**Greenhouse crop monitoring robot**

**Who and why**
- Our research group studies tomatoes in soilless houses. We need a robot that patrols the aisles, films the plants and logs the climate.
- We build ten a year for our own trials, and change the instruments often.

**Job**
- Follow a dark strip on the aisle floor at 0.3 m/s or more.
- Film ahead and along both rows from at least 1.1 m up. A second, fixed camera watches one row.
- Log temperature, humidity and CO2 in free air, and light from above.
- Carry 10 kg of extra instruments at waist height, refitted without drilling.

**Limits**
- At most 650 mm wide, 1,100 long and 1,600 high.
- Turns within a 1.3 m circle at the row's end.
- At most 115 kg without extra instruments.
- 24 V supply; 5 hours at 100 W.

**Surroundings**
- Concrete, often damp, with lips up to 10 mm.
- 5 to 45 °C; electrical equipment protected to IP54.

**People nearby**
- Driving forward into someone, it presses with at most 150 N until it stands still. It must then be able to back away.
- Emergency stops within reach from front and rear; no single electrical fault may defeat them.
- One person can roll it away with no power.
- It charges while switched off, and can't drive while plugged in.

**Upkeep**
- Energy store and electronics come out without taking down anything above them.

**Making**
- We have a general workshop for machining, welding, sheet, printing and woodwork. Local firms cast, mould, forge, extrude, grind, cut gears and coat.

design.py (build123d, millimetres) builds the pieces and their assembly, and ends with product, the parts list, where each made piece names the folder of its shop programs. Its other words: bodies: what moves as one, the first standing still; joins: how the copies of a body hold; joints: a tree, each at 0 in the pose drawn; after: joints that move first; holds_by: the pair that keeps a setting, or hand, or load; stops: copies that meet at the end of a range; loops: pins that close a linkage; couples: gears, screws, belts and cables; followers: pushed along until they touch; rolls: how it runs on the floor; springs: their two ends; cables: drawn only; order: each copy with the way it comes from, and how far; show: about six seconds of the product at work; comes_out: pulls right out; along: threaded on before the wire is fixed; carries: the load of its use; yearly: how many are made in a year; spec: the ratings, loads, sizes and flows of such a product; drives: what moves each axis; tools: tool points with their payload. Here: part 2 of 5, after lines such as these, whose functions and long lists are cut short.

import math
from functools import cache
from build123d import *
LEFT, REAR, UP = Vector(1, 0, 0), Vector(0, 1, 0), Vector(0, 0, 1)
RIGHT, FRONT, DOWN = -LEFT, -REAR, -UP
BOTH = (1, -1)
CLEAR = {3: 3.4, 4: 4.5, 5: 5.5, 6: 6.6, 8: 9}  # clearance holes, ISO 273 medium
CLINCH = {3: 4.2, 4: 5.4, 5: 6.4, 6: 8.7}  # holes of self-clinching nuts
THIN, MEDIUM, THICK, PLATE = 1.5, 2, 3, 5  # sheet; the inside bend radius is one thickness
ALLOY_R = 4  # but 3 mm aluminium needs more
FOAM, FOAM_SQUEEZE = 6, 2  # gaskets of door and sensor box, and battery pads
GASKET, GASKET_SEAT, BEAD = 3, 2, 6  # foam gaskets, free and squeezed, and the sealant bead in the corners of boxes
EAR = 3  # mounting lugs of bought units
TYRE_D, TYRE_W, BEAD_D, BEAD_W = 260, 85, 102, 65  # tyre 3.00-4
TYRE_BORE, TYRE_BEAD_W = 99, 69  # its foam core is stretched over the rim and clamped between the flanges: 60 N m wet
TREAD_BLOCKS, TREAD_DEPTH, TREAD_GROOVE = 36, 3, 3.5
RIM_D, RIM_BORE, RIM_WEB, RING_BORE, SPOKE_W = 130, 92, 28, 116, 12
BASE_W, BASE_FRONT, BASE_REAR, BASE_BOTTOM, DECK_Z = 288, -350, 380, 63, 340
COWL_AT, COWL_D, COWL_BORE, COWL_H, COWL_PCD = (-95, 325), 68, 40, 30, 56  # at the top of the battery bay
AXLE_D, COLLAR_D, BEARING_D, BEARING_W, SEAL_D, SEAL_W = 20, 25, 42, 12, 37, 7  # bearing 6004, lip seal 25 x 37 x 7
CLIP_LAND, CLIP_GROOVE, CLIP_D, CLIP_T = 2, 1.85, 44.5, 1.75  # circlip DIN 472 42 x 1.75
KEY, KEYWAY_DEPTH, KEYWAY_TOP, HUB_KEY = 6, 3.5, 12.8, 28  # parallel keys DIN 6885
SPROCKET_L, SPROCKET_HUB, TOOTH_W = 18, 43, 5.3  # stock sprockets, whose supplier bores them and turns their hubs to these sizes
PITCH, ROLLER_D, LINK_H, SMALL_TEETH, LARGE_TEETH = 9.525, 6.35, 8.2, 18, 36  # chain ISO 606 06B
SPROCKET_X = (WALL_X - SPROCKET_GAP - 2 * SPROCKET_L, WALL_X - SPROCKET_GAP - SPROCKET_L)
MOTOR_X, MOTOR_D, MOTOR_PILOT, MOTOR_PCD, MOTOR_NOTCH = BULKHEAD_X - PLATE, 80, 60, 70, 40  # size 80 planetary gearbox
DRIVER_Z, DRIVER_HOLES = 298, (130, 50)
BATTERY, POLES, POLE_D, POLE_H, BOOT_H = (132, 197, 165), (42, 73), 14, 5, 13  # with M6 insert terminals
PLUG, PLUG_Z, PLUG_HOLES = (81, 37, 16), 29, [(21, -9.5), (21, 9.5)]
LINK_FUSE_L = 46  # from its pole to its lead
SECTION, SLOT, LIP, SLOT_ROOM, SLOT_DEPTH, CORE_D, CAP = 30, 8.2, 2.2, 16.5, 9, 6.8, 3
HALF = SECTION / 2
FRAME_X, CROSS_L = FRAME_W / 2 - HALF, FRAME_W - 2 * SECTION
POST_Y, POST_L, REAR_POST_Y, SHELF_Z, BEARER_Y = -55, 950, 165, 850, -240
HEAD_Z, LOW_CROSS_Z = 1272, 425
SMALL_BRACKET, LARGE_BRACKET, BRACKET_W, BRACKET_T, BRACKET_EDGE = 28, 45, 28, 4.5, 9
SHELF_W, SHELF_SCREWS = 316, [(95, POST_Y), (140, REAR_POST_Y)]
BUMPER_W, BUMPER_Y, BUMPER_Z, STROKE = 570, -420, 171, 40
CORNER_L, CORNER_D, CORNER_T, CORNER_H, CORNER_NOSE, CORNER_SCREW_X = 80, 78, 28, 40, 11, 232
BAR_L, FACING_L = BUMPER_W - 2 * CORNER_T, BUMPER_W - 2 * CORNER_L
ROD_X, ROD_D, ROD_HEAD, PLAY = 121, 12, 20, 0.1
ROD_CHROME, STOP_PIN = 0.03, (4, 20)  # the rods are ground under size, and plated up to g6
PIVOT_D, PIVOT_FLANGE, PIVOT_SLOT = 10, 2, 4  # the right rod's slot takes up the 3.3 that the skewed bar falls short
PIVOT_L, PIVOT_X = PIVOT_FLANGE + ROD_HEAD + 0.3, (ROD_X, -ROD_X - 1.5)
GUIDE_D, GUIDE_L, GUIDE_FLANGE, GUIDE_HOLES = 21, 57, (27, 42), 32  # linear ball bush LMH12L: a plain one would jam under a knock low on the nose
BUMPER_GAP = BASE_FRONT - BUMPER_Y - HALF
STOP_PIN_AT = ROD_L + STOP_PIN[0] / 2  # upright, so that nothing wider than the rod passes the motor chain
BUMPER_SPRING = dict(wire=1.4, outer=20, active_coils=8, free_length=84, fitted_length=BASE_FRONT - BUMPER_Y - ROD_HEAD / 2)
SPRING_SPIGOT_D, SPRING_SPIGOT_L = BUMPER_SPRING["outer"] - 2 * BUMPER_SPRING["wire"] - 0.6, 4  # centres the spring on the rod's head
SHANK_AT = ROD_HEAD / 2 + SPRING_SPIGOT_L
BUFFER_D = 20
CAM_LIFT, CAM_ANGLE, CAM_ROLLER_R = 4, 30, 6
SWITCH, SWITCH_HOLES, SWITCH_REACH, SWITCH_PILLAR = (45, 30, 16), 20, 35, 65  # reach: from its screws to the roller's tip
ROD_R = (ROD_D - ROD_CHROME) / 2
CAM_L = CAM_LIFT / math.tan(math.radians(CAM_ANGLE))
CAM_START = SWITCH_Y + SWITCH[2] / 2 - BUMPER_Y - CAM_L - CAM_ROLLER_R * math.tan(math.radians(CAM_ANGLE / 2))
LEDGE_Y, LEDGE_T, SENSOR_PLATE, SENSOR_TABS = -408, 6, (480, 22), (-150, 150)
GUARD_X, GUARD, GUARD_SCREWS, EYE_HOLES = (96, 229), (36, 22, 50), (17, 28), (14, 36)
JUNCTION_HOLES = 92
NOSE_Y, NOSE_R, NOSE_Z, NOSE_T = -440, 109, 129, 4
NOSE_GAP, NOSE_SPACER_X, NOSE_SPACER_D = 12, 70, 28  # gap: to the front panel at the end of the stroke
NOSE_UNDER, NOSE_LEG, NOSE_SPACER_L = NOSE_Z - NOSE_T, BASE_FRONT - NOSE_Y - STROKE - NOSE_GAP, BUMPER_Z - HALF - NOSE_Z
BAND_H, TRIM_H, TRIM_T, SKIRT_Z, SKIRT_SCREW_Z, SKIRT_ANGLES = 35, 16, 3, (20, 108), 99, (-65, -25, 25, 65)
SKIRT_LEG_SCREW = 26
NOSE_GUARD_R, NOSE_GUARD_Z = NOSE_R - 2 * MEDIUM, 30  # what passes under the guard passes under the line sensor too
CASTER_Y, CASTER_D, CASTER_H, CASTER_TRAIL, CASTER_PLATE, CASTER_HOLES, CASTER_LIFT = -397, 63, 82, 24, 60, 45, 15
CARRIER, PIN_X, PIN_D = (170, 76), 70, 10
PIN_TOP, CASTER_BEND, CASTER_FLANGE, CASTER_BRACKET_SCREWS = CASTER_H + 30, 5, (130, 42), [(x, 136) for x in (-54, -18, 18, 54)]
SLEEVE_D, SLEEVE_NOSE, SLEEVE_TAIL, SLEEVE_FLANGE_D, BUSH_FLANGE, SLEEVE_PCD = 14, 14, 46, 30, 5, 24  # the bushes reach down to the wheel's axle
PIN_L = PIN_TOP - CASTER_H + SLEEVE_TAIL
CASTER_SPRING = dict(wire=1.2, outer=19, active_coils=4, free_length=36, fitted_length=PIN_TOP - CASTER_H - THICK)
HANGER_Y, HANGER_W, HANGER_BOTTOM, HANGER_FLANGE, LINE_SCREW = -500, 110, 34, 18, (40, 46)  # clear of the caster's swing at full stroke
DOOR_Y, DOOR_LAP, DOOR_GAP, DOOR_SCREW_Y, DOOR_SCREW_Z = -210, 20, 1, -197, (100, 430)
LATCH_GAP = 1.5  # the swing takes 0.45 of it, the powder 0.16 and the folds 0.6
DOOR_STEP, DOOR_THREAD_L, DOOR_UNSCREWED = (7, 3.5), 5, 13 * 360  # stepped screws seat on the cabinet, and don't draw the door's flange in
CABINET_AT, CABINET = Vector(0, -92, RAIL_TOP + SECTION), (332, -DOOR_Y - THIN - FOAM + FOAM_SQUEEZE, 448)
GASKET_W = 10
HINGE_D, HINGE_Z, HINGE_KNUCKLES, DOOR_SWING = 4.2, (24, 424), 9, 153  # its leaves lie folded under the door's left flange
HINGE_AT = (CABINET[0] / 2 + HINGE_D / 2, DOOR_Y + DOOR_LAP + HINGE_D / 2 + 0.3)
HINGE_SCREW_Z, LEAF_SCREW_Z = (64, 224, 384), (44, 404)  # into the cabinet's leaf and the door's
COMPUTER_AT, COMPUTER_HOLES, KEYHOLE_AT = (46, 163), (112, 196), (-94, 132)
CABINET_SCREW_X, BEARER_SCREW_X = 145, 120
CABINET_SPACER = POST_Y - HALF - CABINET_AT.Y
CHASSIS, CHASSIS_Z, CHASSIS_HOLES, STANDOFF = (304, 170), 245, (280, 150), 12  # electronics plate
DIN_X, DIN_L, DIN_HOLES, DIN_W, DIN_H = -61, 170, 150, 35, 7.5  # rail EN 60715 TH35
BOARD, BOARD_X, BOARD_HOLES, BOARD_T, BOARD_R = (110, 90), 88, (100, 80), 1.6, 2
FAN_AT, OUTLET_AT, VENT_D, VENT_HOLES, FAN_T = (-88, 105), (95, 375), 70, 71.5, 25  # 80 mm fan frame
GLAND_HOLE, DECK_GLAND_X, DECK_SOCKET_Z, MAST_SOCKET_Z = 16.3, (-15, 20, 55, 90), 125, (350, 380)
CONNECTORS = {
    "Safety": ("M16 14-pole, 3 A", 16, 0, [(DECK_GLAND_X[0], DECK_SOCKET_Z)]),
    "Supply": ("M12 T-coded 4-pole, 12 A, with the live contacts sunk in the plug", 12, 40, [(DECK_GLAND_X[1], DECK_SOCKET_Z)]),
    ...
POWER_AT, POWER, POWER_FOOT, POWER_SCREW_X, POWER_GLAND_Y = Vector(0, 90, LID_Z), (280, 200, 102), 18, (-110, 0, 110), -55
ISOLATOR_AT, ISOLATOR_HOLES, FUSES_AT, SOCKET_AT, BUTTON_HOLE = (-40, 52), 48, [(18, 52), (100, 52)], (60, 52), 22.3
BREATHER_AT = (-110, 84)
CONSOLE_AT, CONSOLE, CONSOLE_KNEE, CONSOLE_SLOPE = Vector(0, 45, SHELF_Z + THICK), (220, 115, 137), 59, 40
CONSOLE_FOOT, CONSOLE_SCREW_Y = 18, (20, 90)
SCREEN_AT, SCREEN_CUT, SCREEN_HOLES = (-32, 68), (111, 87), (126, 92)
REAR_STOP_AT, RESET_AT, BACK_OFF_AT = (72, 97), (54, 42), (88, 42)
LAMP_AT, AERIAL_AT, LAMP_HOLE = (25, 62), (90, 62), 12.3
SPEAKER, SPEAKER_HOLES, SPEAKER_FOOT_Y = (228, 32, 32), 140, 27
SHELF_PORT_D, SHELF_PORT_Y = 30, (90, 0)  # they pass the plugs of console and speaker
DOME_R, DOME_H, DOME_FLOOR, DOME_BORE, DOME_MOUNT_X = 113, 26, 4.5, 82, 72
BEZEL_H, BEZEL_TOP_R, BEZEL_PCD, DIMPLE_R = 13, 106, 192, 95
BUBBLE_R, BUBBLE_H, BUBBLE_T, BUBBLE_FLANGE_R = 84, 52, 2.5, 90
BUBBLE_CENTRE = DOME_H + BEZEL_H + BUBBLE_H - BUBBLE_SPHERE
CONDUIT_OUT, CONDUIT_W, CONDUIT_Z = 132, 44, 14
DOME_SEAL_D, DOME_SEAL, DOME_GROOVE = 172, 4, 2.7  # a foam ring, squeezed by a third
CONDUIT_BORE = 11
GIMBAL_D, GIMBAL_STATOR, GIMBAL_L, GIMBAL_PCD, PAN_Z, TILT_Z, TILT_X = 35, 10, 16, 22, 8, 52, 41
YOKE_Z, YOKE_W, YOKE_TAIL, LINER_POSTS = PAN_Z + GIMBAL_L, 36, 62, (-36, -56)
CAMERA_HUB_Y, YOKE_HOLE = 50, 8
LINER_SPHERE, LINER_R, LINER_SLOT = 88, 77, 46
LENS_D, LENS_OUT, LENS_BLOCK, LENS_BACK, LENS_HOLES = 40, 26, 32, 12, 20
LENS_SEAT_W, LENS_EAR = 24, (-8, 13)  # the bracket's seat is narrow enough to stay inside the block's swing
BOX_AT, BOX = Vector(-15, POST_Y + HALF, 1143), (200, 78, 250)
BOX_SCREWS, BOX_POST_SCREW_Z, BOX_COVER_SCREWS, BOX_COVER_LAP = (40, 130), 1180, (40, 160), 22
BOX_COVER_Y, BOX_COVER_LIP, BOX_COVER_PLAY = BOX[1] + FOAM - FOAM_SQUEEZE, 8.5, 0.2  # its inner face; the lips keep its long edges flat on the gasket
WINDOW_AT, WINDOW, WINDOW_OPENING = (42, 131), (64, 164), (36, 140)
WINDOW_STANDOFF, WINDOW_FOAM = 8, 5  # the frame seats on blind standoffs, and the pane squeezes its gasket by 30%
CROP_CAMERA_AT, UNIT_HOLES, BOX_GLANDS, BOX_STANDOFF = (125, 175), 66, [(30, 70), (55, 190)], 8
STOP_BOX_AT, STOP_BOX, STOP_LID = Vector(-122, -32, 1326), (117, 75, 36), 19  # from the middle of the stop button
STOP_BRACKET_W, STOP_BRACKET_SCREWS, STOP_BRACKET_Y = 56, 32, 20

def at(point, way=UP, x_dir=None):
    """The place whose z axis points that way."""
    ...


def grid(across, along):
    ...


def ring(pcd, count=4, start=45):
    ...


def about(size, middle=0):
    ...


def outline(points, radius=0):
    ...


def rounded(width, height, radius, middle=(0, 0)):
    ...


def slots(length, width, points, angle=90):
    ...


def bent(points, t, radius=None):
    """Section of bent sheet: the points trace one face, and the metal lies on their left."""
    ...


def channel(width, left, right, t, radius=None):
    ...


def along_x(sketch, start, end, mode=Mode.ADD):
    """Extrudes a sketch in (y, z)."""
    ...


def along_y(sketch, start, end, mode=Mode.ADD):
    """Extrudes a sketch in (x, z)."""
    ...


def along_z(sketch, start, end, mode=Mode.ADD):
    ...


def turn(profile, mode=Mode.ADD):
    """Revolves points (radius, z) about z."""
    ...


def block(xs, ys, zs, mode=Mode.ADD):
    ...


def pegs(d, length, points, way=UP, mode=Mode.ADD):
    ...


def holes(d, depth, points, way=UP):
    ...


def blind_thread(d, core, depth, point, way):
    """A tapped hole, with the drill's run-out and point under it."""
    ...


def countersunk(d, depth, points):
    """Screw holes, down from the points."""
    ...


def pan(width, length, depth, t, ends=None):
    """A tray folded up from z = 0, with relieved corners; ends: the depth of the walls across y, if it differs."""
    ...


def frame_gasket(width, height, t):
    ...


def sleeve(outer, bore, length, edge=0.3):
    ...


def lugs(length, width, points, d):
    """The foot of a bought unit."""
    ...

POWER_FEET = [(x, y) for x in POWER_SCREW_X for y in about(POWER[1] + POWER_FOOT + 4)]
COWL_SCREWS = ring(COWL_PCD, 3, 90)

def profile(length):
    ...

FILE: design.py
def make_bumper_bar():
    return profile(BAR_L)


SPEAKER_SCREWS = [(x, POST_Y + SPEAKER_FOOT_Y) for x in about(SPEAKER_HOLES)]
CONSOLE_FEET = [(s * (CONSOLE[0] + CONSOLE_FOOT + 4) / 2, y) for s in BOTH for y in CONSOLE_SCREW_Y]


def make_shelf():
    front, rear, step, tongue, side = POST_Y - HALF, REAR_POST_Y + HALF, POST_Y + HALF + 2, CROSS_L / 2 - LARGE_BRACKET - 2, SHELF_W / 2
    with BuildPart() as shelf:
        along_z(outline([(-tongue, front), (tongue, front), (tongue, step), (side, step), (side, rear), (-side, rear), (-side, step), (-tongue, step)], 2), 0, THICK)
        holes(CLEAR[6], THICK, [(s * x, y) for s in BOTH for x, y in SHELF_SCREWS])
        holes(CLINCH[4], THICK, SPEAKER_SCREWS + [(x, CONSOLE_AT.Y + y) for x, y in CONSOLE_FEET])
        holes(SHELF_PORT_D, THICK, [(0, y) for y in SHELF_PORT_Y])
    return shelf.part


# Bumper


def make_bumper_facing():
    """A hollow rubber strip, whose foot slides into the front slot of the bar."""
    side = [(HALF, 0), (HALF, 5), (HALF - 1.5, 8), (HALF - 5, 10)]
    foot = [(3.9, 0), (3.9, -LIP), (7, -LIP), (7, -LIP - 2.5)]
    half = foot[::-1] + side
    with BuildPart() as facing:
        along_z(outline(half + [(-x, y) for x, y in half[::-1]]), 0, FACING_L)
        along_z(rounded(SECTION - 8, 5, 2, (0, 5)), 0, FACING_L, Mode.SUBTRACT)
    return facing.part


def make_left_corner():
    """About the end of the bumper bar."""
    front, inner = -HALF - CORNER_NOSE, CORNER_T - CORNER_L
    with BuildPart() as corner:
        along_z(outline([(inner, front), (CORNER_T, front), (CORNER_T, front + CORNER_D), (0, front + CORNER_D), (0, 0), (inner, 0)]), *about(CORNER_H))
        fillet(corner.edges().filter_by(Axis.Z).group_by(Axis.X)[-1], 10)
        rims = corner.faces().sort_by(Axis.Z)[0].edges() + corner.faces().sort_by(Axis.Z)[-1].edges()
        fillet(rims.filter_by(lambda e: e.center().X > 1 or e.center().Y < front + 1), 8)
        screw = CORNER_SCREW_X - BAR_L / 2
        block(about(26, screw), (-HALF + 2, HALF - 3), (-CORNER_H / 2, -HALF))
        block((inner, 0), (-HALF - 0.2, HALF + 0.2), (-HALF, HALF + 0.3), Mode.SUBTRACT)
        holes(CLEAR[6], CORNER_H / 2, [(screw, 0, 0)], DOWN)
    return corner.part


def make_right_corner():
    with BuildPart() as corner:
        add(mirror(make_left_corner(), Plane.YZ, mode=Mode.PRIVATE))
    return corner.part


def rod_blank(stock=0):
    """About its pivot; the spring bears on the head, round a spigot, and the tail is the switch's cam. Stock: left on the shank for grinding."""
    r, head, spigot, end, tip = ROD_R + stock, ROD_HEAD / 2, SPRING_SPIGOT_D / 2, CAM_START + CAM_L, ROD_R - CAM_LIFT
    with BuildPart() as rod:
        turn([(0, -head), (head - 1, -head), (head, 1 - head), (head, head - 0.3), (head - 0.3, head), (spigot, head), (spigot, SHANK_AT - 1), (spigot - 1, SHANK_AT),
              (r, SHANK_AT), (r, end - (r - tip) * CAM_L / CAM_LIFT), (tip, end), (0, end)])
        holes(STOP_PIN[0], ROD_HEAD, [(0, -head, STOP_PIN_AT)], REAR)
    return rod.part


def make_bumper_rod():
    with BuildPart() as rod:
        add(rod_blank())
        holes(PIVOT_D, ROD_HEAD, [(0, -ROD_HEAD / 2, 0)], REAR)
    return rod.part


def make_slotted_bumper_rod():
    with BuildPart() as rod:
        add(rod_blank())
        along_y(slots(PIVOT_SLOT, PIVOT_D, [(0, 0)], 0), *about(ROD_HEAD), Mode.SUBTRACT)
    return rod.part


def make_bumper_pivot():  # clamped under the bar
    bore, r, flange = CLEAR[6] / 2, (PIVOT_D - PLAY) / 2, ROD_HEAD / 2
    with BuildPart() as pivot:
        turn([(bore, 0), (flange - 0.3, 0), (flange, 0.3), (flange, PIVOT_FLANGE), (r, PIVOT_FLANGE), (r, PIVOT_L - 0.5), (r - 0.5, PIVOT_L), (bore, PIVOT_L)])
    return pivot.part


def coil(spring):
    return sleeve(spring["outer"], spring["outer"] - 2 * spring["wire"], spring["fitted_length"], 0)


def make_bumper_spring():
    return coil(BUMPER_SPRING)


def make_sensor_plate():
    with BuildPart() as plate:
        along_z(rounded(*SENSOR_PLATE, 3), 0, LEDGE_T)
        for x in SENSOR_TABS:
            along_z(rounded(20, 30, 4, (x, BUMPER_Y - LEDGE_Y + 6)), 0, LEDGE_T)
        holes(CLEAR[6], LEDGE_T, [(x, BUMPER_Y - LEDGE_Y) for x in SENSOR_TABS])
        holes(4, LEDGE_T, [(s * (x - u), 0) for s in BOTH for x in GUARD_X for u in GUARD_SCREWS] + [(x, 0) for x in about(JUNCTION_HOLES)])
    return plate.part


def make_sensor_guard():
    (width, depth, height), (near, far) = GUARD, GUARD_SCREWS
    with BuildPart() as guard:
        along_y(bent([(-width, 0), (0, 0), (0, height), (-width, height)], THICK), *about(depth))
        holes(CLEAR[4], THICK, [(-near, 0), (-far, 0)])
        along_z(slots(far - near, 8.5, [(-(near + far) / 2, 0)], 0), height - THICK, height, Mode.SUBTRACT)  # lets the screws and their key through
        holes(CLEAR[3], THICK, [(0, 0, z) for z in EYE_HOLES], RIGHT)
    return guard.part


# Nose, about the centre of its round front


def horseshoe(outer, inner=0, leg=NOSE_LEG):
    with BuildSketch() as sketch:
        for r, mode in ((outer, Mode.ADD), (inner, Mode.SUBTRACT))[: 1 + bool(inner)]:
            with BuildLine():
                Polyline((r, 0), (r, leg), (-r, leg), (-r, 0))
                ThreePointArc((-r, 0), (0, -r), (r, 0))
            make_face(mode=mode)
    return sketch.sketch


def skirt_screws(r):
    """Each screw's point at that radius, and the way out."""
    ways = [FRONT.rotate(Axis.Z, a) for a in SKIRT_ANGLES]
    return [(way * r + UP * SKIRT_SCREW_Z, way) for way in ways] + [(Vector(s * r, SKIRT_LEG_SCREW, SKIRT_SCREW_Z), LEFT * s) for s in BOTH]


NOSE_FIXINGS = [(s * NOSE_SPACER_X, BUMPER_Y - NOSE_Y) for s in BOTH]


def make_nose_top():
    with BuildPart() as top:
        along_z(horseshoe(NOSE_R), NOSE_UNDER, NOSE_Z)
        holes(CLEAR[6], NOSE_T, [(x, y, NOSE_UNDER) for x, y in NOSE_FIXINGS])
    return top.part


def make_nose_spacer():
    return sleeve(NOSE_SPACER_D, CLEAR[6], NOSE_SPACER_L)


def make_nose_band():
    with BuildPart() as band:
        along_z(horseshoe(NOSE_R, NOSE_R - MEDIUM), NOSE_UNDER - BAND_H, NOSE_UNDER)
        for point, way in skirt_screws(NOSE_R + 1):
            holes(CLEAR[4], 2 * MEDIUM, [point], -way)
    return band.part


def make_nose_skirt():
    """Keeps daylight off the line sensor."""
    with BuildPart() as skirt:
        along_z(horseshoe(NOSE_R - MEDIUM, NOSE_R - 2 * MEDIUM), *SKIRT_Z)
        for point, way in skirt_screws(NOSE_R - 1):
            holes(CLEAR[4], 2 * MEDIUM, [point], -way)
    return skirt.part


def make_nose_guard():
    """Stiffens the skirt, so that a toe or a pipe pushes the bumper in and never meets the line sensor."""
    with BuildPart() as guard:
        along_z(horseshoe(NOSE_GUARD_R, NOSE_GUARD_R - MEDIUM), NOSE_GUARD_Z, SKIRT_Z[1])
        for point, way in skirt_screws(NOSE_GUARD_R + 1):
            holes(CLEAR[4], 2 * MEDIUM, [point], -way)
    return guard.part


def make_nose_trim():
    """A bought tape switch round the rim, which stands a little above the top."""
    with BuildPart() as trim:
        along_z(horseshoe(NOSE_R + TRIM_T, NOSE_R), NOSE_Z - TRIM_H + 1, NOSE_Z + 1)
    return trim.part


def make_sensor_hanger():
    with BuildPart() as hanger:
        along_x(bent([(0, HANGER_BOTTOM), (0, NOSE_UNDER), (-HANGER_FLANGE, NOSE_UNDER)], MEDIUM), *about(HANGER_W))
        holes(CLEAR[4], MEDIUM, [(s * LINE_SCREW[0], 0, LINE_SCREW[1]) for s in BOTH], FRONT)
    return hanger.part


PIN_POINTS = [(s * PIN_X, 0) for s in BOTH]  # about the caster's swivel


def make_caster_bracket():  # on the front panel; the nose slides over it
    back, (width, height) = BASE_FRONT - CASTER_Y, CASTER_FLANGE
    with BuildPart() as bracket:
        along_z(rounded(*CARRIER, 4), PIN_TOP, PIN_TOP + NOSE_T)
        along_x(bent([(0, PIN_TOP), (back, PIN_TOP), (back, PIN_TOP + height)], NOSE_T, CASTER_BEND), *about(width))
        holes(CLEAR[5], NOSE_T, [(x, back, z) for x, z in CASTER_BRACKET_SCREWS], FRONT)
        countersunk(5, NOSE_T, [(x, y, PIN_TOP + NOSE_T) for x, y in PIN_POINTS])
    return bracket.part


def make_caster_carrier():  # its flanges meet the bracket at the end of the lift
    leg = PIN_TOP - CASTER_H - CASTER_LIFT
    with BuildPart() as carrier:
        along_x(channel(CARRIER[1], leg, leg, THICK), *about(CARRIER[0]))
        holes(CLINCH[6], THICK, grid(CASTER_HOLES, CASTER_HOLES))
        holes(SLEEVE_D + 0.2, THICK, PIN_POINTS)
        holes(3, THICK, grid(2 * PIN_X, SLEEVE_PCD))
    return carrier.part


def make_caster_bush():  # screwed to the carrier from below
    bore, r, flange, nose, tail = PIN_D / 2, SLEEVE_D / 2, SLEEVE_FLANGE_D / 2, SLEEVE_NOSE, -SLEEVE_TAIL
    with BuildPart() as bush:
        turn([(bore + 0.3, tail), (r + 0.5, tail), (r + 1, tail + 0.5), (r + 1, -BUSH_FLANGE), (flange, -BUSH_FLANGE), (flange, 0), (r, 0), (r, nose - 0.5), (r - 0.5, nose),
              (bore + 0.3, nose), (bore, nose - 0.3), (bore, tail + 0.3)])
        holes(CLEAR[3], BUSH_FLANGE, ring(SLEEVE_PCD, 2, 90), DOWN)
    return bush.part


def make_caster_pin():  # hangs from the caster bracket
    r = (PIN_D - PLAY) / 2
    with BuildPart() as pin:
        turn([(0, -PIN_L - 4), (7, -PIN_L - 4), (7.5, -PIN_L - 3.5), (7.5, -PIN_L), (r, -PIN_L), (r, -0.5), (r - 0.5, 0), (0, 0)])
        blind_thread(5, 4.2, 10, (0, 0, 0), DOWN)
    return pin.part


def make_caster_spring():
    return coil(CASTER_SPRING)


# Cabinet

CABINET_SCREWS = [(s * CABINET_SCREW_X, z - CABINET_AT.Z) for z in (SHELF_Z - HALF, LOW_CROSS_Z) for s in BOTH]
CHASSIS_SCREWS = [(x, CHASSIS_Z + z) for x, z in grid(*CHASSIS_HOLES)]
VENT_SCREWS = [(x + u, z + v) for x, z in (FAN_AT, OUTLET_AT) for u, v in grid(VENT_HOLES, VENT_HOLES)]
CABINET_SOCKETS = [point for *_, points in CONNECTORS.values() for point in points]
COMPUTER_SCREWS = [(COMPUTER_AT[0] + u, COMPUTER_AT[1] + v) for u, v in grid(*COMPUTER_HOLES)]
DOOR_SCREWS, HINGE_SCREWS, LEAF_SCREWS = ([(s * CABINET[0] / 2, DOOR_SCREW_Y, z) for z in heights] for s, heights in ((-1, DOOR_SCREW_Z), (1, HINGE_SCREW_Z), (1, LEAF_SCREW_Z)))


def make_cabinet():
    width, depth, height = CABINET
    with BuildPart() as cabinet:
        add(at((0, 0, height / 2), FRONT) * pan(width, height, depth, THIN))
        for d, points in ((CLEAR[6], CABINET_SCREWS), (7.1, CHASSIS_SCREWS), (CLEAR[4], VENT_SCREWS), (VENT_D, [FAN_AT, OUTLET_AT]), (GLAND_HOLE, CABINET_SOCKETS)):
            holes(d, THIN, [(x, 0, z) for x, z in points], FRONT)
        holes(CLEAR[6], THIN, [(s * BEARER_SCREW_X, BEARER_Y - CABINET_AT.Y, 0) for s in BOTH])
        holes(CLINCH[4], THIN, DOOR_SCREWS, LEFT)
        holes(CLEAR[3], THIN, HINGE_SCREWS, RIGHT)
    return cabinet.part


def make_cabinet_door():
    """Hinged on the left, and screwed shut on the right."""
    width, _, height = CABINET
    with BuildPart() as door:
        add(at(((HINGE_D - LATCH_GAP) / 2, DOOR_Y, height / 2), REAR) * pan(width + HINGE_D + LATCH_GAP + 2 * THIN, height + 2 * (DOOR_GAP + THIN), DOOR_LAP, THIN))
        holes(CLEAR[4], THIN, [(x, DOOR_Y, z) for x, z in COMPUTER_SCREWS], REAR)
        along_y(slots(9, 3, [KEYHOLE_AT]), DOOR_Y, DOOR_Y + THIN, Mode.SUBTRACT)
        holes(DOOR_STEP[0] + 0.4, LATCH_GAP + THIN, DOOR_SCREWS, RIGHT)
        holes(CLEAR[3], HINGE_D + THIN, LEAF_SCREWS, LEFT)
    return door.part


def make_door_gasket():  # the cabinet's rim squeezes it by a third
    return frame_gasket(CABINET[0] + DOOR_GAP, CABINET[2] + DOOR_GAP, FOAM)


def make_electronics_plate():
    with BuildPart() as plate:
        along_z(rounded(*CHASSIS, 5), 0, THICK)
        holes(CLEAR[5], THICK, grid(*CHASSIS_HOLES))
        holes(CLINCH[5], THICK, [(x, 0) for x in about(DIN_HOLES, DIN_X)])
        holes(4.2, THICK, [(BOARD_X + u, v) for u, v in grid(*BOARD_HOLES[::-1])])  # for M3 standoffs; the board stands with its USB socket downward
    return plate.part


def make_controller_board():
    with BuildPart() as board:
        along_z(rounded(*BOARD, BOARD_R), 0, BOARD_T)
        holes(3.2, BOARD_T, grid(*BOARD_HOLES))
    return board.part


def make_power_cover():
    width, length, height = POWER
    with BuildPart() as cover:
        add(at((0, 0, height), DOWN) * pan(width, length, height - GASKET_SEAT, THIN, height - GASKET_SEAT - 3 * THIN))
        wall, foot = length / 2, length / 2 + POWER_FOOT
        along_x(bent([(wall - THIN, 20), (wall - THIN, GASKET_SEAT), (foot, GASKET_SEAT)], THIN), *about(width))
        along_x(bent([(-foot, GASKET_SEAT), (THIN - wall, GASKET_SEAT), (THIN - wall, 20)], THIN), *about(width))
        holes(CLEAR[4], GASKET_SEAT + THIN, POWER_FEET)
        holes(GLAND_HOLE, THIN, [(x, POWER_GLAND_Y, height) for x in DECK_GLAND_X], DOWN)
        holes(BUTTON_HOLE, THIN, [(x, wall, z) for x, z in (ISOLATOR_AT, SOCKET_AT)], FRONT)
        holes(LAMP_HOLE, THIN, [(x, wall, z) for x, z in (*FUSES_AT, BREATHER_AT)], FRONT)
        holes(CLEAR[4], THIN, [(x, wall, ISOLATOR_AT[1]) for x in about(ISOLATOR_HOLES, ISOLATOR_AT[0])], FRONT)
    return cover.part


def make_power_gasket():  # under the cover's walls and feet
    width, length, _ = POWER
    with BuildPart() as gasket:
        along_z(rounded(width + 6, length + 2 * POWER_FOOT, 3), 0, GASKET)
        along_z(rounded(width - 2 * GASKET_W, length - 2 * GASKET_W, 5), 0, GASKET, Mode.SUBTRACT)
        holes(CLEAR[4], GASKET, POWER_FEET)
    return gasket.part


# Console

CONSOLE_SIDE = [(CONSOLE[1], CONSOLE[2]), (CONSOLE_SLOPE, CONSOLE[2]), (0, CONSOLE_KNEE), (0, GASKET_SEAT)]
SCREEN_SCREWS = [(SCREEN_AT[0] + u, SCREEN_AT[1] + v) for u, v in grid(*SCREEN_HOLES)]


def make_console_hood():
    with BuildPart() as hood:
        along_x(bent(CONSOLE_SIDE, THIN), *about(CONSOLE[0]))
        holes(LAMP_HOLE, THIN, [(x, y, CONSOLE[2]) for x, y in (LAMP_AT, AERIAL_AT)], DOWN)
    return hood.part


def make_console_gasket():  # under the console's walls and feet
    width, depth, _ = CONSOLE
    middle = (0, depth / 2)
    with BuildPart() as gasket:
        along_z(rounded(width + 2 * CONSOLE_FOOT, depth + 6, 3, middle), 0, GASKET)
        along_z(rounded(width - 2 * GASKET_W, depth - 2 * GASKET_W, 5, middle), 0, GASKET, Mode.SUBTRACT)
        holes(CLEAR[4], GASKET, CONSOLE_FEET)
    return gasket.part


def make_console_seal():
    """A bead of sealant that closes the relief in a rear corner of the console, about the inside of that corner."""
    with BuildPart() as bead:
        along_z(outline([(THIN, 0), (BEAD, 0), (0, BEAD), (0, THIN)]), 0, 2 * BEAD)
    return bead.part


def make_console_body():
    """The rear panel and both cheeks, with their feet; the hood is welded over it."""
    width, depth, height = CONSOLE
    side, seat, root = width / 2, GASKET_SEAT, GASKET_SEAT + 2 * THIN + 1.5
    with BuildPart() as body:
        along_z(bent([(side, 0), (side, depth), (-side, depth), (-side, 0)], THIN), root, height)
        for section in ([(side - THIN, 20), (side - THIN, seat), (side + CONSOLE_FOOT, seat)], [(-side - CONSOLE_FOOT, seat), (THIN - side, seat), (THIN - side, 20)]):
            along_y(bent(section, THIN), THIN, depth - 4 * THIN)
        block(about(width - 4 * THIN - 3), (depth - THIN, depth), (seat, root))
        along_x(bent(CONSOLE_SIDE, THIN), *about(width), Mode.SUBTRACT)
        along_x(outline([(-1, CONSOLE_KNEE - 5), (CONSOLE_SLOPE + 2, height - 1), (CONSOLE_SLOPE + 2, height + 1), (-1, height + 1)]), *about(width), Mode.SUBTRACT)
        holes(CLEAR[4], seat + THIN, CONSOLE_FEET)
        along_y(rounded(*SCREEN_CUT, 2, SCREEN_AT), depth - THIN, depth, Mode.SUBTRACT)
        holes(CLEAR[3], THIN, [(x, depth, z) for x, z in SCREEN_SCREWS], FRONT)
        holes(BUTTON_HOLE, THIN, [(x, depth, z) for x, z in (REAR_STOP_AT, RESET_AT, BACK_OFF_AT)], FRONT)
    return body.part


# Head


def make_dome_housing():
    inner, outer = about(DOME_SEAL + 1, DOME_SEAL_D / 2)
    with BuildPart() as housing:
        turn([(0, 0), (DOME_R - 2, 0), (DOME_R, 2), (DOME_R, DOME_H - 0.8), (DOME_R - 0.8, DOME_H), (DOME_R - 4, DOME_H), (DOME_R - 4, DOME_FLOOR), (BUBBLE_FLANGE_R, DOME_FLOOR), (BUBBLE_FLANGE_R, DOME_H),
              (outer, DOME_H), (outer, DOME_H - DOME_GROOVE), (inner, DOME_H - DOME_GROOVE), (inner, DOME_H), (DOME_BORE, DOME_H), (DOME_BORE, DOME_FLOOR),
              (GIMBAL_D / 2 + 2, DOME_FLOOR), (GIMBAL_D / 2 + 2, PAN_Z), (0, PAN_Z)])
        pegs(14, DOME_H, ring(BEZEL_PCD))
        holes(5, 9, [(x, y, DOME_H) for x, y in ring(BEZEL_PCD)], DOWN)  # for M4 inserts
        along_x(rounded(CONDUIT_W, DOME_H - 2, 10, (0, DOME_H / 2)), -CONDUIT_OUT, 1 - BUBBLE_FLANGE_R)
        holes(CONDUIT_BORE, CONDUIT_OUT - DOME_BORE + 3, [(-CONDUIT_OUT, 0, CONDUIT_Z)], LEFT)
        holes(CLEAR[6], DOME_FLOOR, [(s * DOME_MOUNT_X, 0) for s in BOTH])
        holes(CLEAR[3], PAN_Z, ring(GIMBAL_PCD))
        holes(6.5, 3.5, ring(GIMBAL_PCD))  # filled with sealant over the screws
        block((-GIMBAL_D, 4), about(6), (2, PAN_Z), Mode.SUBTRACT)  # cable way under the pan motor
        block((DOME_R - 1, DOME_R), about(1.5, -12), (0, DOME_H), Mode.SUBTRACT)  # seam down its left side
    return housing.part


def make_dome_seal():
    return sleeve(DOME_SEAL_D + DOME_SEAL, DOME_SEAL_D - DOME_SEAL, DOME_SEAL, 0)


def make_dome_ring():
    bore, seat = BUBBLE_R + 0.5, BUBBLE_FLANGE_R + 0.5
    with BuildPart() as bezel:
        turn([(seat, 0), (DOME_R - 0.8, 0), (DOME_R, 0.8), (DOME_R - 1, 6), (BEZEL_TOP_R, BEZEL_H), (bore + 1, BEZEL_H), (bore, BEZEL_H - 1), (bore, BUBBLE_T), (seat, BUBBLE_T)])
        holes(CLEAR[4], BEZEL_H, ring(BEZEL_PCD))
        holes(10, 3, [(x, y, BEZEL_H) for x, y in ring(BEZEL_PCD)], DOWN)
        with BuildSketch(Plane.XY.offset(BEZEL_H)):
            with Locations((0, DIMPLE_R), (0, -DIMPLE_R)):
                Ellipse(12, 4)
        extrude(amount=-3, mode=Mode.SUBTRACT)
    return bezel.part


def dome_section(sphere, t, radius, bottom):
    """Half section of a shell about the bubble's centre: a cap on a short skirt."""
    with BuildSketch() as sketch:
        for inset, mode in ((0, Mode.ADD), (t, Mode.SUBTRACT)):
            r, big = radius - inset, sphere - inset
            edge = (r, BUBBLE_CENTRE + math.sqrt(big**2 - r**2))
            with BuildLine():
                Polyline((0, BUBBLE_CENTRE + big), (0, bottom), (r, bottom), edge)
                RadiusArc(edge, (0, BUBBLE_CENTRE + big), -big)
            make_face(mode=mode)
    return sketch.sketch


def make_dome_liner():
    """The black shroud that pans with the lens."""
    foot, top = YOKE_Z + MEDIUM, BUBBLE_CENTRE + LINER_SPHERE
    with BuildPart() as liner:
        pegs(11, top, [(x, 0, foot) for x in LINER_POSTS])
        with Locations((0, 0, BUBBLE_CENTRE)):
            Sphere(LINER_SPHERE - 1, mode=Mode.INTERSECT)
        revolve(Plane.XZ * dome_section(LINER_SPHERE, 2, LINER_R, foot), Axis.Z)
        with BuildSketch(Plane.XY.offset(foot)):  # a floor behind the slot
            Circle(LINER_R - 1)
            split(bisect_by=Plane.XZ.offset(LINER_SLOT / 2))
        extrude(amount=2)
        along_z(slots(LINER_R, LINER_SLOT, [(0, -LINER_R / 2)]), foot + 8, top + 1, Mode.SUBTRACT)
        holes(7, top, [(x, 0, foot + 4) for x in LINER_POSTS])
        holes(CLEAR[3], 4, [(x, 0, foot) for x in LINER_POSTS])
    return liner.part


def make_pan_yoke():
    with BuildPart() as yoke:
        along_y(bent([(-YOKE_TAIL, YOKE_Z), (TILT_X + MEDIUM, YOKE_Z), (TILT_X + MEDIUM, TILT_Z + 14)], MEDIUM), *about(YOKE_W))
        holes(YOKE_HOLE, MEDIUM, [(0, 0, YOKE_Z)])
        holes(CLEAR[3], MEDIUM, [(x, y, YOKE_Z) for x, y in ring(GIMBAL_PCD)])
        holes(CLINCH[3], MEDIUM, [(x, 0, YOKE_Z) for x in LINER_POSTS])
        holes(CLEAR[3], MEDIUM, [(TILT_X, u, TILT_Z + v) for u, v in ring(GIMBAL_PCD)], LEFT)
    return yoke.part


def make_lens_bracket():  # about the tilt axis
    side, back = TILT_X - GIMBAL_L, -LENS_BACK - MEDIUM
    with BuildPart() as bracket:
        along_y(bent([(-LENS_BLOCK / 2, back), (side, back), (side, LENS_EAR[1])], MEDIUM), *about(LENS_SEAT_W))
        block((side - MEDIUM, side), about(LENS_BLOCK), LENS_EAR)
        holes(CLEAR[3], MEDIUM, [(x, 0, back) for x in about(LENS_HOLES)])
        holes(CLEAR[3], MEDIUM, [(side, u, v) for u, v in ring(GIMBAL_PCD, 2, 0)], RIGHT)
    return bracket.part


BOX_FIXINGS = [(x - BOX_AT.X, HEAD_Z - BOX_AT.Z) for x in BOX_SCREWS] + [(FRAME_X - BOX_AT.X, BOX_POST_SCREW_Z - BOX_AT.Z)]
BOX_STANDOFFS = [(CROP_CAMERA_AT[0], z) for z in about(UNIT_HOLES, CROP_CAMERA_AT[1])]
WINDOW_SCREWS = grid(44, (WINDOW[1] + WINDOW_OPENING[1]) / 2) + [(u, 0) for u in about((WINDOW[0] + WINDOW_OPENING[0]) / 2)]
BOX_COVER_FIXINGS = [(Vector(x, BOX[1] - BOX_COVER_LAP / 2, z), way) for z, way in ((BOX[2], UP), (0, DOWN)) for x in BOX_COVER_SCREWS]


def window_opening(middle=(0, 0)):
    return rounded(*WINDOW_OPENING, 15, middle)


def make_sensor_box():
    width, depth, height = BOX
    with BuildPart() as box:
        add(at((width / 2, 0, height / 2), REAR) * pan(width, height, depth, THIN))
        holes(CLEAR[6], THIN, [(x, 0, z) for x, z in BOX_FIXINGS], REAR)
        holes(4.2, THIN, [(x, 0, z) for x, z in BOX_STANDOFFS], REAR)
        holes(GLAND_HOLE, THIN, [(0, y, z) for y, z in BOX_GLANDS], LEFT)
        along_x(window_opening(WINDOW_AT), width - THIN, width, Mode.SUBTRACT)
        holes(4.2, THIN, [(width, WINDOW_AT[0] + u, WINDOW_AT[1] + v) for u, v in WINDOW_SCREWS], RIGHT)
        for point, way in BOX_COVER_FIXINGS:
            holes(CLINCH[4], THIN, [point], -way)
    return box.part


def make_sensor_box_cover():
    width, depth, height = BOX
    back = BOX_COVER_Y + THIN
    with BuildPart() as cover:
        add(at((width / 2, back, height / 2), FRONT) * pan(width + 2 * (DOOR_GAP + THIN), height + 2 * (BOX_COVER_PLAY + THIN), BOX_COVER_LIP, THIN, back - depth + BOX_COVER_LAP))
        for point, way in BOX_COVER_FIXINGS:
            holes(CLEAR[4], 2 * THIN, [point], way)
    return cover.part


def make_box_gasket():  # the sensor box's rim squeezes it by a third
    return frame_gasket(BOX[0], BOX[2], FOAM)


def make_side_window():
    with BuildPart() as pane:
        along_z(rounded(*WINDOW, 6), 0, THICK)
        holes(CLEAR[5], THICK, WINDOW_SCREWS)
    return pane.part


def window_rim(t, hole):
    with BuildPart() as rim:
        along_z(rounded(*WINDOW, 6), 0, t)
        along_z(window_opening(), 0, t, Mode.SUBTRACT)
        holes(hole, t, WINDOW_SCREWS)
    return rim.part


def make_window_frame():
    return window_rim(MEDIUM, CLEAR[3])


def make_window_gasket():
    return window_rim(WINDOW_FOAM, 4.2)


def make_stop_bracket():  # about the middle of the stop box's underside
    face, bar = POST_Y + HALF - STOP_BOX_AT.Y, HEAD_Z - STOP_BOX_AT.Z
    with BuildPart() as bracket:
        along_x(bent([(STOP_BOX[1] / 2 - 2, 0), (face, 0), (face, bar - 12)], THICK, ALLOY_R), *about(STOP_BRACKET_W))
        holes(CLEAR[6], THICK, [(x, face, bar) for x in about(STOP_BRACKET_SCREWS)], REAR)
        holes(CLEAR[4], THICK, [(x, STOP_BRACKET_Y, 0) for x in about(STOP_BRACKET_SCREWS)], DOWN)
    return bracket.part


# Bought: tyres, and the drive


def make_tyre():
    """Casing and foam core, as one."""
    r, half, bead, seat = TYRE_D / 2, TYRE_W / 2, TYRE_BEAD_W / 2, TYRE_BORE / 2
    heel, shoulder = (RIM_D / 2 + 1, bead), (r - 12, half - 10)
    with BuildPart() as tyre:
        with BuildSketch(Plane.XZ):
            with BuildLine():
                Polyline(heel, (seat, bead), (seat, -bead), (heel[0], -bead))
                for s in BOTH:
                    ThreePointArc((heel[0], s * bead), (90, s * half), (shoulder[0], s * shoulder[1]))
                ThreePointArc(shoulder, (r, 0), (shoulder[0], -shoulder[1]))
            make_face()
        revolve(axis=Axis.Z)
        for z, crown in ((7, r - 0.5), (21, r - 4.8)):
            for s in BOTH:
                turn([(crown - TREAD_DEPTH, s * z - 1.5), (r + 1, s * z - 1.5), (r + 1, s * z + 1.5), (crown - TREAD_DEPTH, s * z + 1.5)], Mode.SUBTRACT)
        sipes = []
        for stagger, spans in ((0, [(-7, 7), (21, half), (-half, -21)]), (0.5, [(7, 21), (-21, -7)])):
            for low, high in spans:
                floor = lambda z: r - TREAD_DEPTH + 0.5 - z * z / 88
                sipe = extrude(Plane.XZ * outline([(floor(low), low), (r + 1, low), (r + 1, high), (floor(high), high)]), TREAD_GROOVE / 2, both=True, mode=Mode.PRIVATE)
                sipes += [Rot(0, 0, 360 * (k + stagger) / TREAD_BLOCKS) * sipe for k in range(TREAD_BLOCKS)]
        add(sipes, mode=Mode.SUBTRACT)
    return tyre.part

def pitch_radius(teeth):
    return PITCH / 2 / math.sin(math.pi / teeth)


def make_sprocket(teeth):
    r, gap = pitch_radius(teeth), ROLLER_D / 2 + 0.03
    with BuildPart() as sprocket:
        with BuildSketch():
            Circle(r + 2.6)
            with PolarLocations(r, teeth):
                Circle(gap, mode=Mode.SUBTRACT)
                Polygon((-1.3, -2.9), (3, -5.2), (3, 5.2), (-1.3, 2.9), align=None, mode=Mode.SUBTRACT)
        extrude(amount=TOOTH_W)
        pegs(SPROCKET_HUB, SPROCKET_L, [(0, 0)])
        holes(AXLE_D, SPROCKET_L, [(0, 0)])
        block((0, KEYWAY_TOP), about(KEY), (0, SPROCKET_L), Mode.SUBTRACT)
        holes(5, SPROCKET_HUB / 2, [(0, 0, SET_SCREW_Z)], LEFT)
    return sprocket.part


SET_SCREW_Z = (TOOTH_W + SPROCKET_L) / 2


def make_chain(teeth, other, centre):
    """Round a sprocket at the origin and another at centre; z = 0 is the back of their teeth."""
    a, b, ra, rb = Vector(), Vector(centre), pitch_radius(teeth), pitch_radius(other)
    heading, spread = math.atan2(b.Y, b.X), math.acos((ra - rb) / b.length)
    on = lambda middle, r, angle: middle + Vector(math.cos(angle), math.sin(angle)) * r

    def seated(middle, r, count, start, end):
        step = 2 * math.pi / count
        return [on(middle, r, k * step) for k in range(math.ceil(start / step - 0.3), math.floor(end / step + 0.3) + 1)]

    def straight(start, end):
        links = round((end - start).length / PITCH)
        return [start + (end - start) * (k / links) for k in range(1, links)]

    first = seated(a, ra, teeth, heading + spread, heading + 2 * math.pi - spread)
    second = seated(b, rb, other, heading - spread, heading + spread)
    rollers = first + straight(first[-1], second[0]) + second + straight(second[-1], first[0])
    with BuildSketch() as band:
        for grow, mode in ((LINK_H / 2, Mode.ADD), (-LINK_H / 2, Mode.SUBTRACT)):
            with BuildLine():
                for s in BOTH:
                    Line(on(a, ra + grow, heading + s * spread), on(b, rb + grow, heading + s * spread))
                for middle, r, far in ((a, ra, heading + math.pi), (b, rb, heading)):
                    ThreePointArc(*(on(middle, r + grow, angle) for angle in (heading + spread, far, heading - spread)))
            make_face(mode=mode)
    with BuildSketch() as outer_links:
        for p, q in zip(rollers[::2], rollers[1::2]):
            with Locations((p + q) / 2):
                SlotCenterToCenter(PITCH, LINK_H - 0.8, rotation=math.degrees(math.atan2(q.Y - p.Y, q.X - p.X)))
    with BuildPart() as chain:
        for face, out in ((-0.2, -1), (TOOTH_W + 0.2, 1)):
            along_z(band.sketch, face, face + out * 1.4)
            along_z(outer_links.sketch, face + out * 1.4, face + out * 2.6)
        pegs(ROLLER_D, TOOTH_W + 0.4, [p + DOWN * 0.2 for p in rollers])
    return chain.part


def make_gearmotor():
    """From the gearhead's face back: gearhead, adapter, motor, brake and encoder."""
    with BuildPart() as motor:
        turn([(0, -213), (28, -213), (30, -211), (30, -195), (38, -195), (38, -95), (MOTOR_D / 2, -95), (MOTOR_D / 2, -1), (MOTOR_D / 2 - 1, 0), (MOTOR_PILOT / 2, 0), (MOTOR_PILOT / 2, 3), (0, 3)])
        along_z(rounded(MOTOR_D, MOTOR_D, 6), -110, -95)
        along_z(rounded(MOTOR_D - 1, MOTOR_D - 1, 14), -165, -110)
        block(about(36), (-52, -30), (-160, -130))  # sockets of the power and encoder leads
        block(about(8), (30, 62), (-184, -178))
        block(about(12), (36, 62), (-146, -140))  # anchor of its pull cable
        holes(4.5, 6, [(0, 56, -146)])
        holes(AXLE_D + 0.1, 15, [(0, 0, 3)], DOWN)
        holes(6, 10, ring(MOTOR_PCD), DOWN)
    return motor.part


def make_gearmotor_shaft():
    start = SPROCKET_X[0] - MOTOR_X
    with BuildPart() as shaft:
        turn([(0, -12), (AXLE_D / 2, -12), (AXLE_D / 2, start + SPROCKET_L + 2), (AXLE_D / 2 - 1, start + SPROCKET_L + 3), (0, start + SPROCKET_L + 3)])
        along_x(slots(SPROCKET_L - KEY + 2, KEY, [(0, start + SPROCKET_L / 2)]), 0, AXLE_D / 2 - KEYWAY_DEPTH + KEY)
    return shaft.part


def make_key(length):
    with BuildPart() as key:
        along_x(slots(length - KEY, KEY, [(0, 0)]), AXLE_D / 2 - KEYWAY_DEPTH, AXLE_D / 2 - KEYWAY_DEPTH + KEY)
    return key.part


def make_circlip():
    with BuildPart() as clip:
        add(sleeve(CLIP_D, CLIP_D - 8, CLIP_T, 0))
        pegs(6, CLIP_T, [(x, 16) for x in about(20)])
        block(about(14), (0, CLIP_D), (0, CLIP_T), Mode.SUBTRACT)
        holes(2.5, CLIP_T, [(x, 16) for x in about(20)])
    return clip.part


def make_axle_seal():
    bore, r = COLLAR_D / 2, SEAL_D / 2
    with BuildPart() as seal:
        turn([(r, 0), (r, SEAL_W), (bore + 1, SEAL_W), (bore + 1, 3), (bore, 2), (bore, 1.5), (bore + 2.5, 0.5), (bore + 2.5, SEAL_W - 1.5), (r - 1.5, SEAL_W - 1.5), (r - 1.5, 0)])
    return seal.part


def make_motor_driver():
    with BuildPart() as driver:
        lugs(DRIVER_HOLES[0] + 10, 72, grid(*DRIVER_HOLES), 3)
        along_z(rounded(116, 72, 2), EAR, 33)
        for y in (-24, 19):
            block(about(100), about(11, y), (33, 41))  # plugs: power below, signals above
    return driver.part


POLE_TOPS = [(s * POLES[0], POLES[1], BATTERY[2] + POLE_H) for s in BOTH]


def make_battery():
    with BuildPart() as battery:
        Box(*BATTERY, align=(Align.CENTER, Align.CENTER, Align.MIN))
        fillet(battery.edges(), 5)
        pegs(POLE_D, POLE_H, POLE_TOPS, DOWN)
        holes(6, 10, POLE_TOPS, DOWN)
    return battery.part


def make_link_fuse():
    """Is screwed to one pole, which it covers, and lies on that battery alone; a flexible lead goes on to the other."""
    with BuildPart() as fuse:
        along_z(slots(LINK_FUSE_L, 24, [(0, LINK_FUSE_L / 2)]), 0, BOOT_H)
        holes(POLE_D + 1, POLE_H, [(0, 0)])
        holes(CLEAR[6], BOOT_H, [(0, 0)])
        holes(12, BOOT_H - POLE_H - MEDIUM, [(0, 0, BOOT_H)], DOWN)
    return fuse.part


def make_pole_boot():  # the lead's lug and its screw lie under it
    with BuildPart() as boot:
        turn([(POLE_D / 2 - 0.2, 0), (11, 0), (11, BOOT_H - 2), (9, BOOT_H), (0, BOOT_H), (0, BOOT_H - 2), (POLE_D / 2 - 0.2, BOOT_H - 2)])
    return boot.part


def make_release_body():
    """On the lid; both pull cables and the switch's lead leave its lower end."""
    with BuildPart() as body:
        add(make_panel_device(22, [(14.5, 0), (14.5, 4), (9, 6), (9, 10), (0, 10)], 32))
        holes(8.1, 36, [(0, 0, 10)], DOWN)
    return body.part


def make_cowl():
    """Air leaves by four screened windows, under a skirted cap."""
    r, bore, stack = COWL_D / 2, COWL_BORE / 2, COWL_BORE / 2 + 3
    with BuildPart() as cowl:
        turn([(bore, 0), (r, 0), (r, 8), (stack, 8), (stack, COWL_H - 2), (bore, COWL_H - 2)])
        for xs, ys in ((about(20), about(COWL_D)), (about(COWL_D), about(20))):
            block(xs, ys, (COWL_H - 13, COWL_H - 3), Mode.SUBTRACT)
        turn([(0, COWL_H - 2), (r - 2, COWL_H - 2), (r - 2, 15), (r, 15), (r, COWL_H - 2), (r - 2, COWL_H), (0, COWL_H)])
        holes(4, 7, COWL_SCREWS)
    return cowl.part


def make_release_handle():
    with BuildPart() as handle:
        pegs(8, 62, [(0, 0, -26)])
        along_y(slots(56, 14, [(0, 39)], 0), *about(14))
    return handle.part


def make_battery_plug():
    """Both halves, mated; the battery's half is screwed down."""
    length, width, height = PLUG
    with BuildPart() as plug:
        along_z(rounded(length, width, 3), 0, height)
        block(about(2), about(width), (height - 1, height), Mode.SUBTRACT)
        holes(CLEAR[3], height, PLUG_HOLES)
    return plug.part


# Bought: bumper and nose


def make_bumper_bush():
    with BuildPart() as bush:
        with BuildSketch():
            Circle(GUIDE_FLANGE[1] / 2)
            Rectangle(*GUIDE_FLANGE, mode=Mode.INTERSECT)
        extrude(amount=BUSH_FLANGE)
        pegs(GUIDE_D, GUIDE_L, [(0, 0)])
        holes(ROD_D, GUIDE_L, [(0, 0)])
        holes(CLEAR[4], BUSH_FLANGE, [(0, y) for y in about(GUIDE_HOLES)])
    return bush.part


def make_buffer():
    with BuildPart() as buffer:
        turn([(0, -10), (3, -10), (3, 0), (BUFFER_D / 2, 0), (BUFFER_D / 2, BUMPER_GAP - STROKE), (0, BUMPER_GAP - STROKE)])
    return buffer.part


def make_switch_plunger():
    hub, middle = SWITCH_REACH - CAM_ROLLER_R, SWITCH[2] / 2
    with BuildPart() as plunger:
        pegs(8, hub - 6, [(6, 0, middle)], LEFT)
        pegs(2 * CAM_ROLLER_R, 4, [(hub, -2, middle)], REAR)
    return plunger.part


def make_bumper_switch():
    """On its side, about the middle of its screws; the plunger points along x."""
    length, width, height = SWITCH
    with BuildPart() as switch:
        along_z(rounded(length, width, 2, (7 - length / 2, 0)), 0, height)
        pegs(height - 2, 9, [(7, 0, height / 2)], LEFT)
        holes(8.1, 16, [(0, 0, height / 2)], LEFT)
        holes(CLEAR[4], height, [(0, y) for y in about(SWITCH_HOLES)])
    return switch.part


def make_switch_pillar():
    with BuildPart() as pillar:
        along_z(hexagon(8), 0, SWITCH_PILLAR)
        holes(4, 12, [(0, 0)])
        holes(4, 12, [(0, 0, SWITCH_PILLAR)], DOWN)
    return pillar.part


def make_stop_pin():
    d, length = STOP_PIN
    with BuildPart() as pin:
        Cylinder(d / 2, length)
        chamfer(pin.edges().filter_by(GeomType.CIRCLE), 0.4)
        Hole(d / 2 - 0.8)
    return pin.part


def make_lead_clip():
    with BuildPart() as clip:
        block(about(16), about(16), (0, 1))
        along_y(rounded(8, 8, 2, (0, 4)), *about(8))
        holes(4, 8, [(0, -4, 4.5)], REAR)
    return clip.part


def make_range_sensor():
    """Upright, looking toward -y, with its underside 8 mm above the origin."""
    with BuildPart() as sensor:
        along_z(rounded(12, 20, 1), 8, 42)
        pegs(8, 0.8, [(0, -10, z) for z in (20, 30)], FRONT)
        holes(3, 12, [(-6, 0, z) for z in EYE_HOLES], LEFT)
    return sensor.part


def make_junction_box():
    with BuildPart() as box:
        lugs(JUNCTION_HOLES + 10, 20, [(x, 0) for x in about(JUNCTION_HOLES)], 4)
        along_z(rounded(78, 20, 3), EAR, 20)
        pegs(10, 5, [(x, 0, 20) for x in (-28, -12, 4)])
        block((16, 36), about(10), (20, 24))
    return box.part


def make_harness_plug():
    with BuildPart() as plug:
        along_z(rounded(24, 14, 2), 0, 22)
        block(about(20), about(10), (0, 4), Mode.SUBTRACT)
    return plug.part


def make_line_sensor():
    with BuildPart() as sensor:
        along_y(rounded(HANGER_W, 26, 2), -22, 0)
        pegs(5, 1, [(12 * k, -11, -13) for k in range(-4, 5)], DOWN)
        holes(4, 9, [(s * LINE_SCREW[0], 0, 0) for s in BOTH], FRONT)
    return sensor.part


def make_caster_plate():
    with BuildPart() as plate:
        along_z(rounded(CASTER_PLATE, CASTER_PLATE, 6), CASTER_H - THICK, CASTER_H)
        pegs(48, 5, [(0, 0, CASTER_H - THICK)], DOWN)
        pegs(12, 12, [(0, 0, CASTER_H - THICK)], DOWN)
        holes(CLEAR[6], THICK, [(x, y, CASTER_H) for x, y in grid(CASTER_HOLES, CASTER_HOLES)], DOWN)
    return plate.part


def make_caster_fork():
    top, hub = CASTER_H - THICK - 5, CASTER_D / 2
    with BuildPart() as fork:
        along_x(outline([(-18, top), (-18, top - 8), (CASTER_TRAIL - 8, hub - 10), (CASTER_TRAIL + 11, hub - 10), (CASTER_TRAIL + 11, hub + 8), (18, top)], 4), *about(33))
        block(about(27), about(120), (0, top - 7), Mode.SUBTRACT)
        pegs(44, 7, [(0, 0, top)], DOWN)
        holes(12.1, 8, [(0, 0, top)], DOWN)
        pegs(8, 34, [(-17, CASTER_TRAIL, hub)], LEFT)
    return fork.part


def make_caster_wheel():
    with BuildPart() as wheel:
        Cylinder(CASTER_D / 2, 24)
        fillet(wheel.edges().filter_by(GeomType.CIRCLE), 5)
        Cylinder(10, 26.8)
        Hole(4.05)
    return wheel.part


# Bought: frame


def make_corner_bracket(leg, tabs=2):
    """Its legs lie along x and z; a tab on each finds the profile's slot."""
    with BuildPart() as bracket:
        along_y(outline([(0, 0), (leg, 0), (leg, BRACKET_T), (BRACKET_T, leg), (0, leg)]), *about(BRACKET_W))
        block((BRACKET_T, leg), about(BRACKET_W - 6), (BRACKET_T, leg), Mode.SUBTRACT)
        along_z(slots(4, CLEAR[6], [(leg - BRACKET_EDGE - 2, 0)], 0), 0, BRACKET_T, Mode.SUBTRACT)
        along_x(slots(4, CLEAR[6], [(0, leg - BRACKET_EDGE - 2)]), 0, BRACKET_T, Mode.SUBTRACT)
        for xs, zs in (((3, 8), (-2, 0)), ((-2, 0), (3, 8)))[:tabs]:
            block(xs, about(SLOT - 0.3), zs)
    return bracket.part


def make_cabinet_spacer():
    with BuildPart() as pillar:
        along_z(hexagon(13), 0, CABINET_SPACER)
        pegs(6, 8, [(0, 0)], DOWN)
        holes(6, 12, [(0, 0, CABINET_SPACER)], DOWN)
    return pillar.part


def hinge_leaf(side, screws):
    """One leaf of the door's hinge, with its knuckles; side: -1 the cabinet's, which holds the pin, 1 the door's."""
    (x, y), (low, high), r = HINGE_AT, HINGE_Z, HINGE_D / 2
    leaf, step = (x + side * r, x + side * (r - THIN)), (high - low) / HINGE_KNUCKLES
    with BuildPart() as hinge:
        block(leaf, (DOOR_SCREW_Y - 6, y - r - 0.3), HINGE_Z)
        for k in range(side > 0, HINGE_KNUCKLES, 2):
            start, end = low + k * step + 0.1, low + (k + 1) * step - 0.1
            along_z(outline([(leaf[0], y - r - 0.3), (leaf[1], y - r - 0.3), (x, y), (x + side * (r - 0.1), y)]), start, end)
            pegs(HINGE_D, end - start, [(x, y, start)])
        pegs(2 + 0.1 * (side > 0), high - low, [(x, y, low)], mode=Mode.SUBTRACT if side > 0 else Mode.ADD)
        holes(3, HINGE_D, screws, LEFT)
    return hinge.part


def slot_foot():
    half = [(5.4, -7.2), (7.8, -4.8), (7.8, -LIP), (3.9, -LIP), (3.9, -0.6)]
    return outline(half + [(-y, z) for y, z in half[::-1]])


def make_slot_nut():
    """The profile's face is z = 0, and its slot runs along x."""
    with BuildPart() as nut:
        along_x(slot_foot(), *about(16))
        holes(6, SLOT_DEPTH, [(0, 0)], DOWN)
        pegs(3, SLOT_DEPTH - 7, [(5.8, 0, -7)], DOWN)  # the sprung ball that keeps it where it is set
    return nut.part
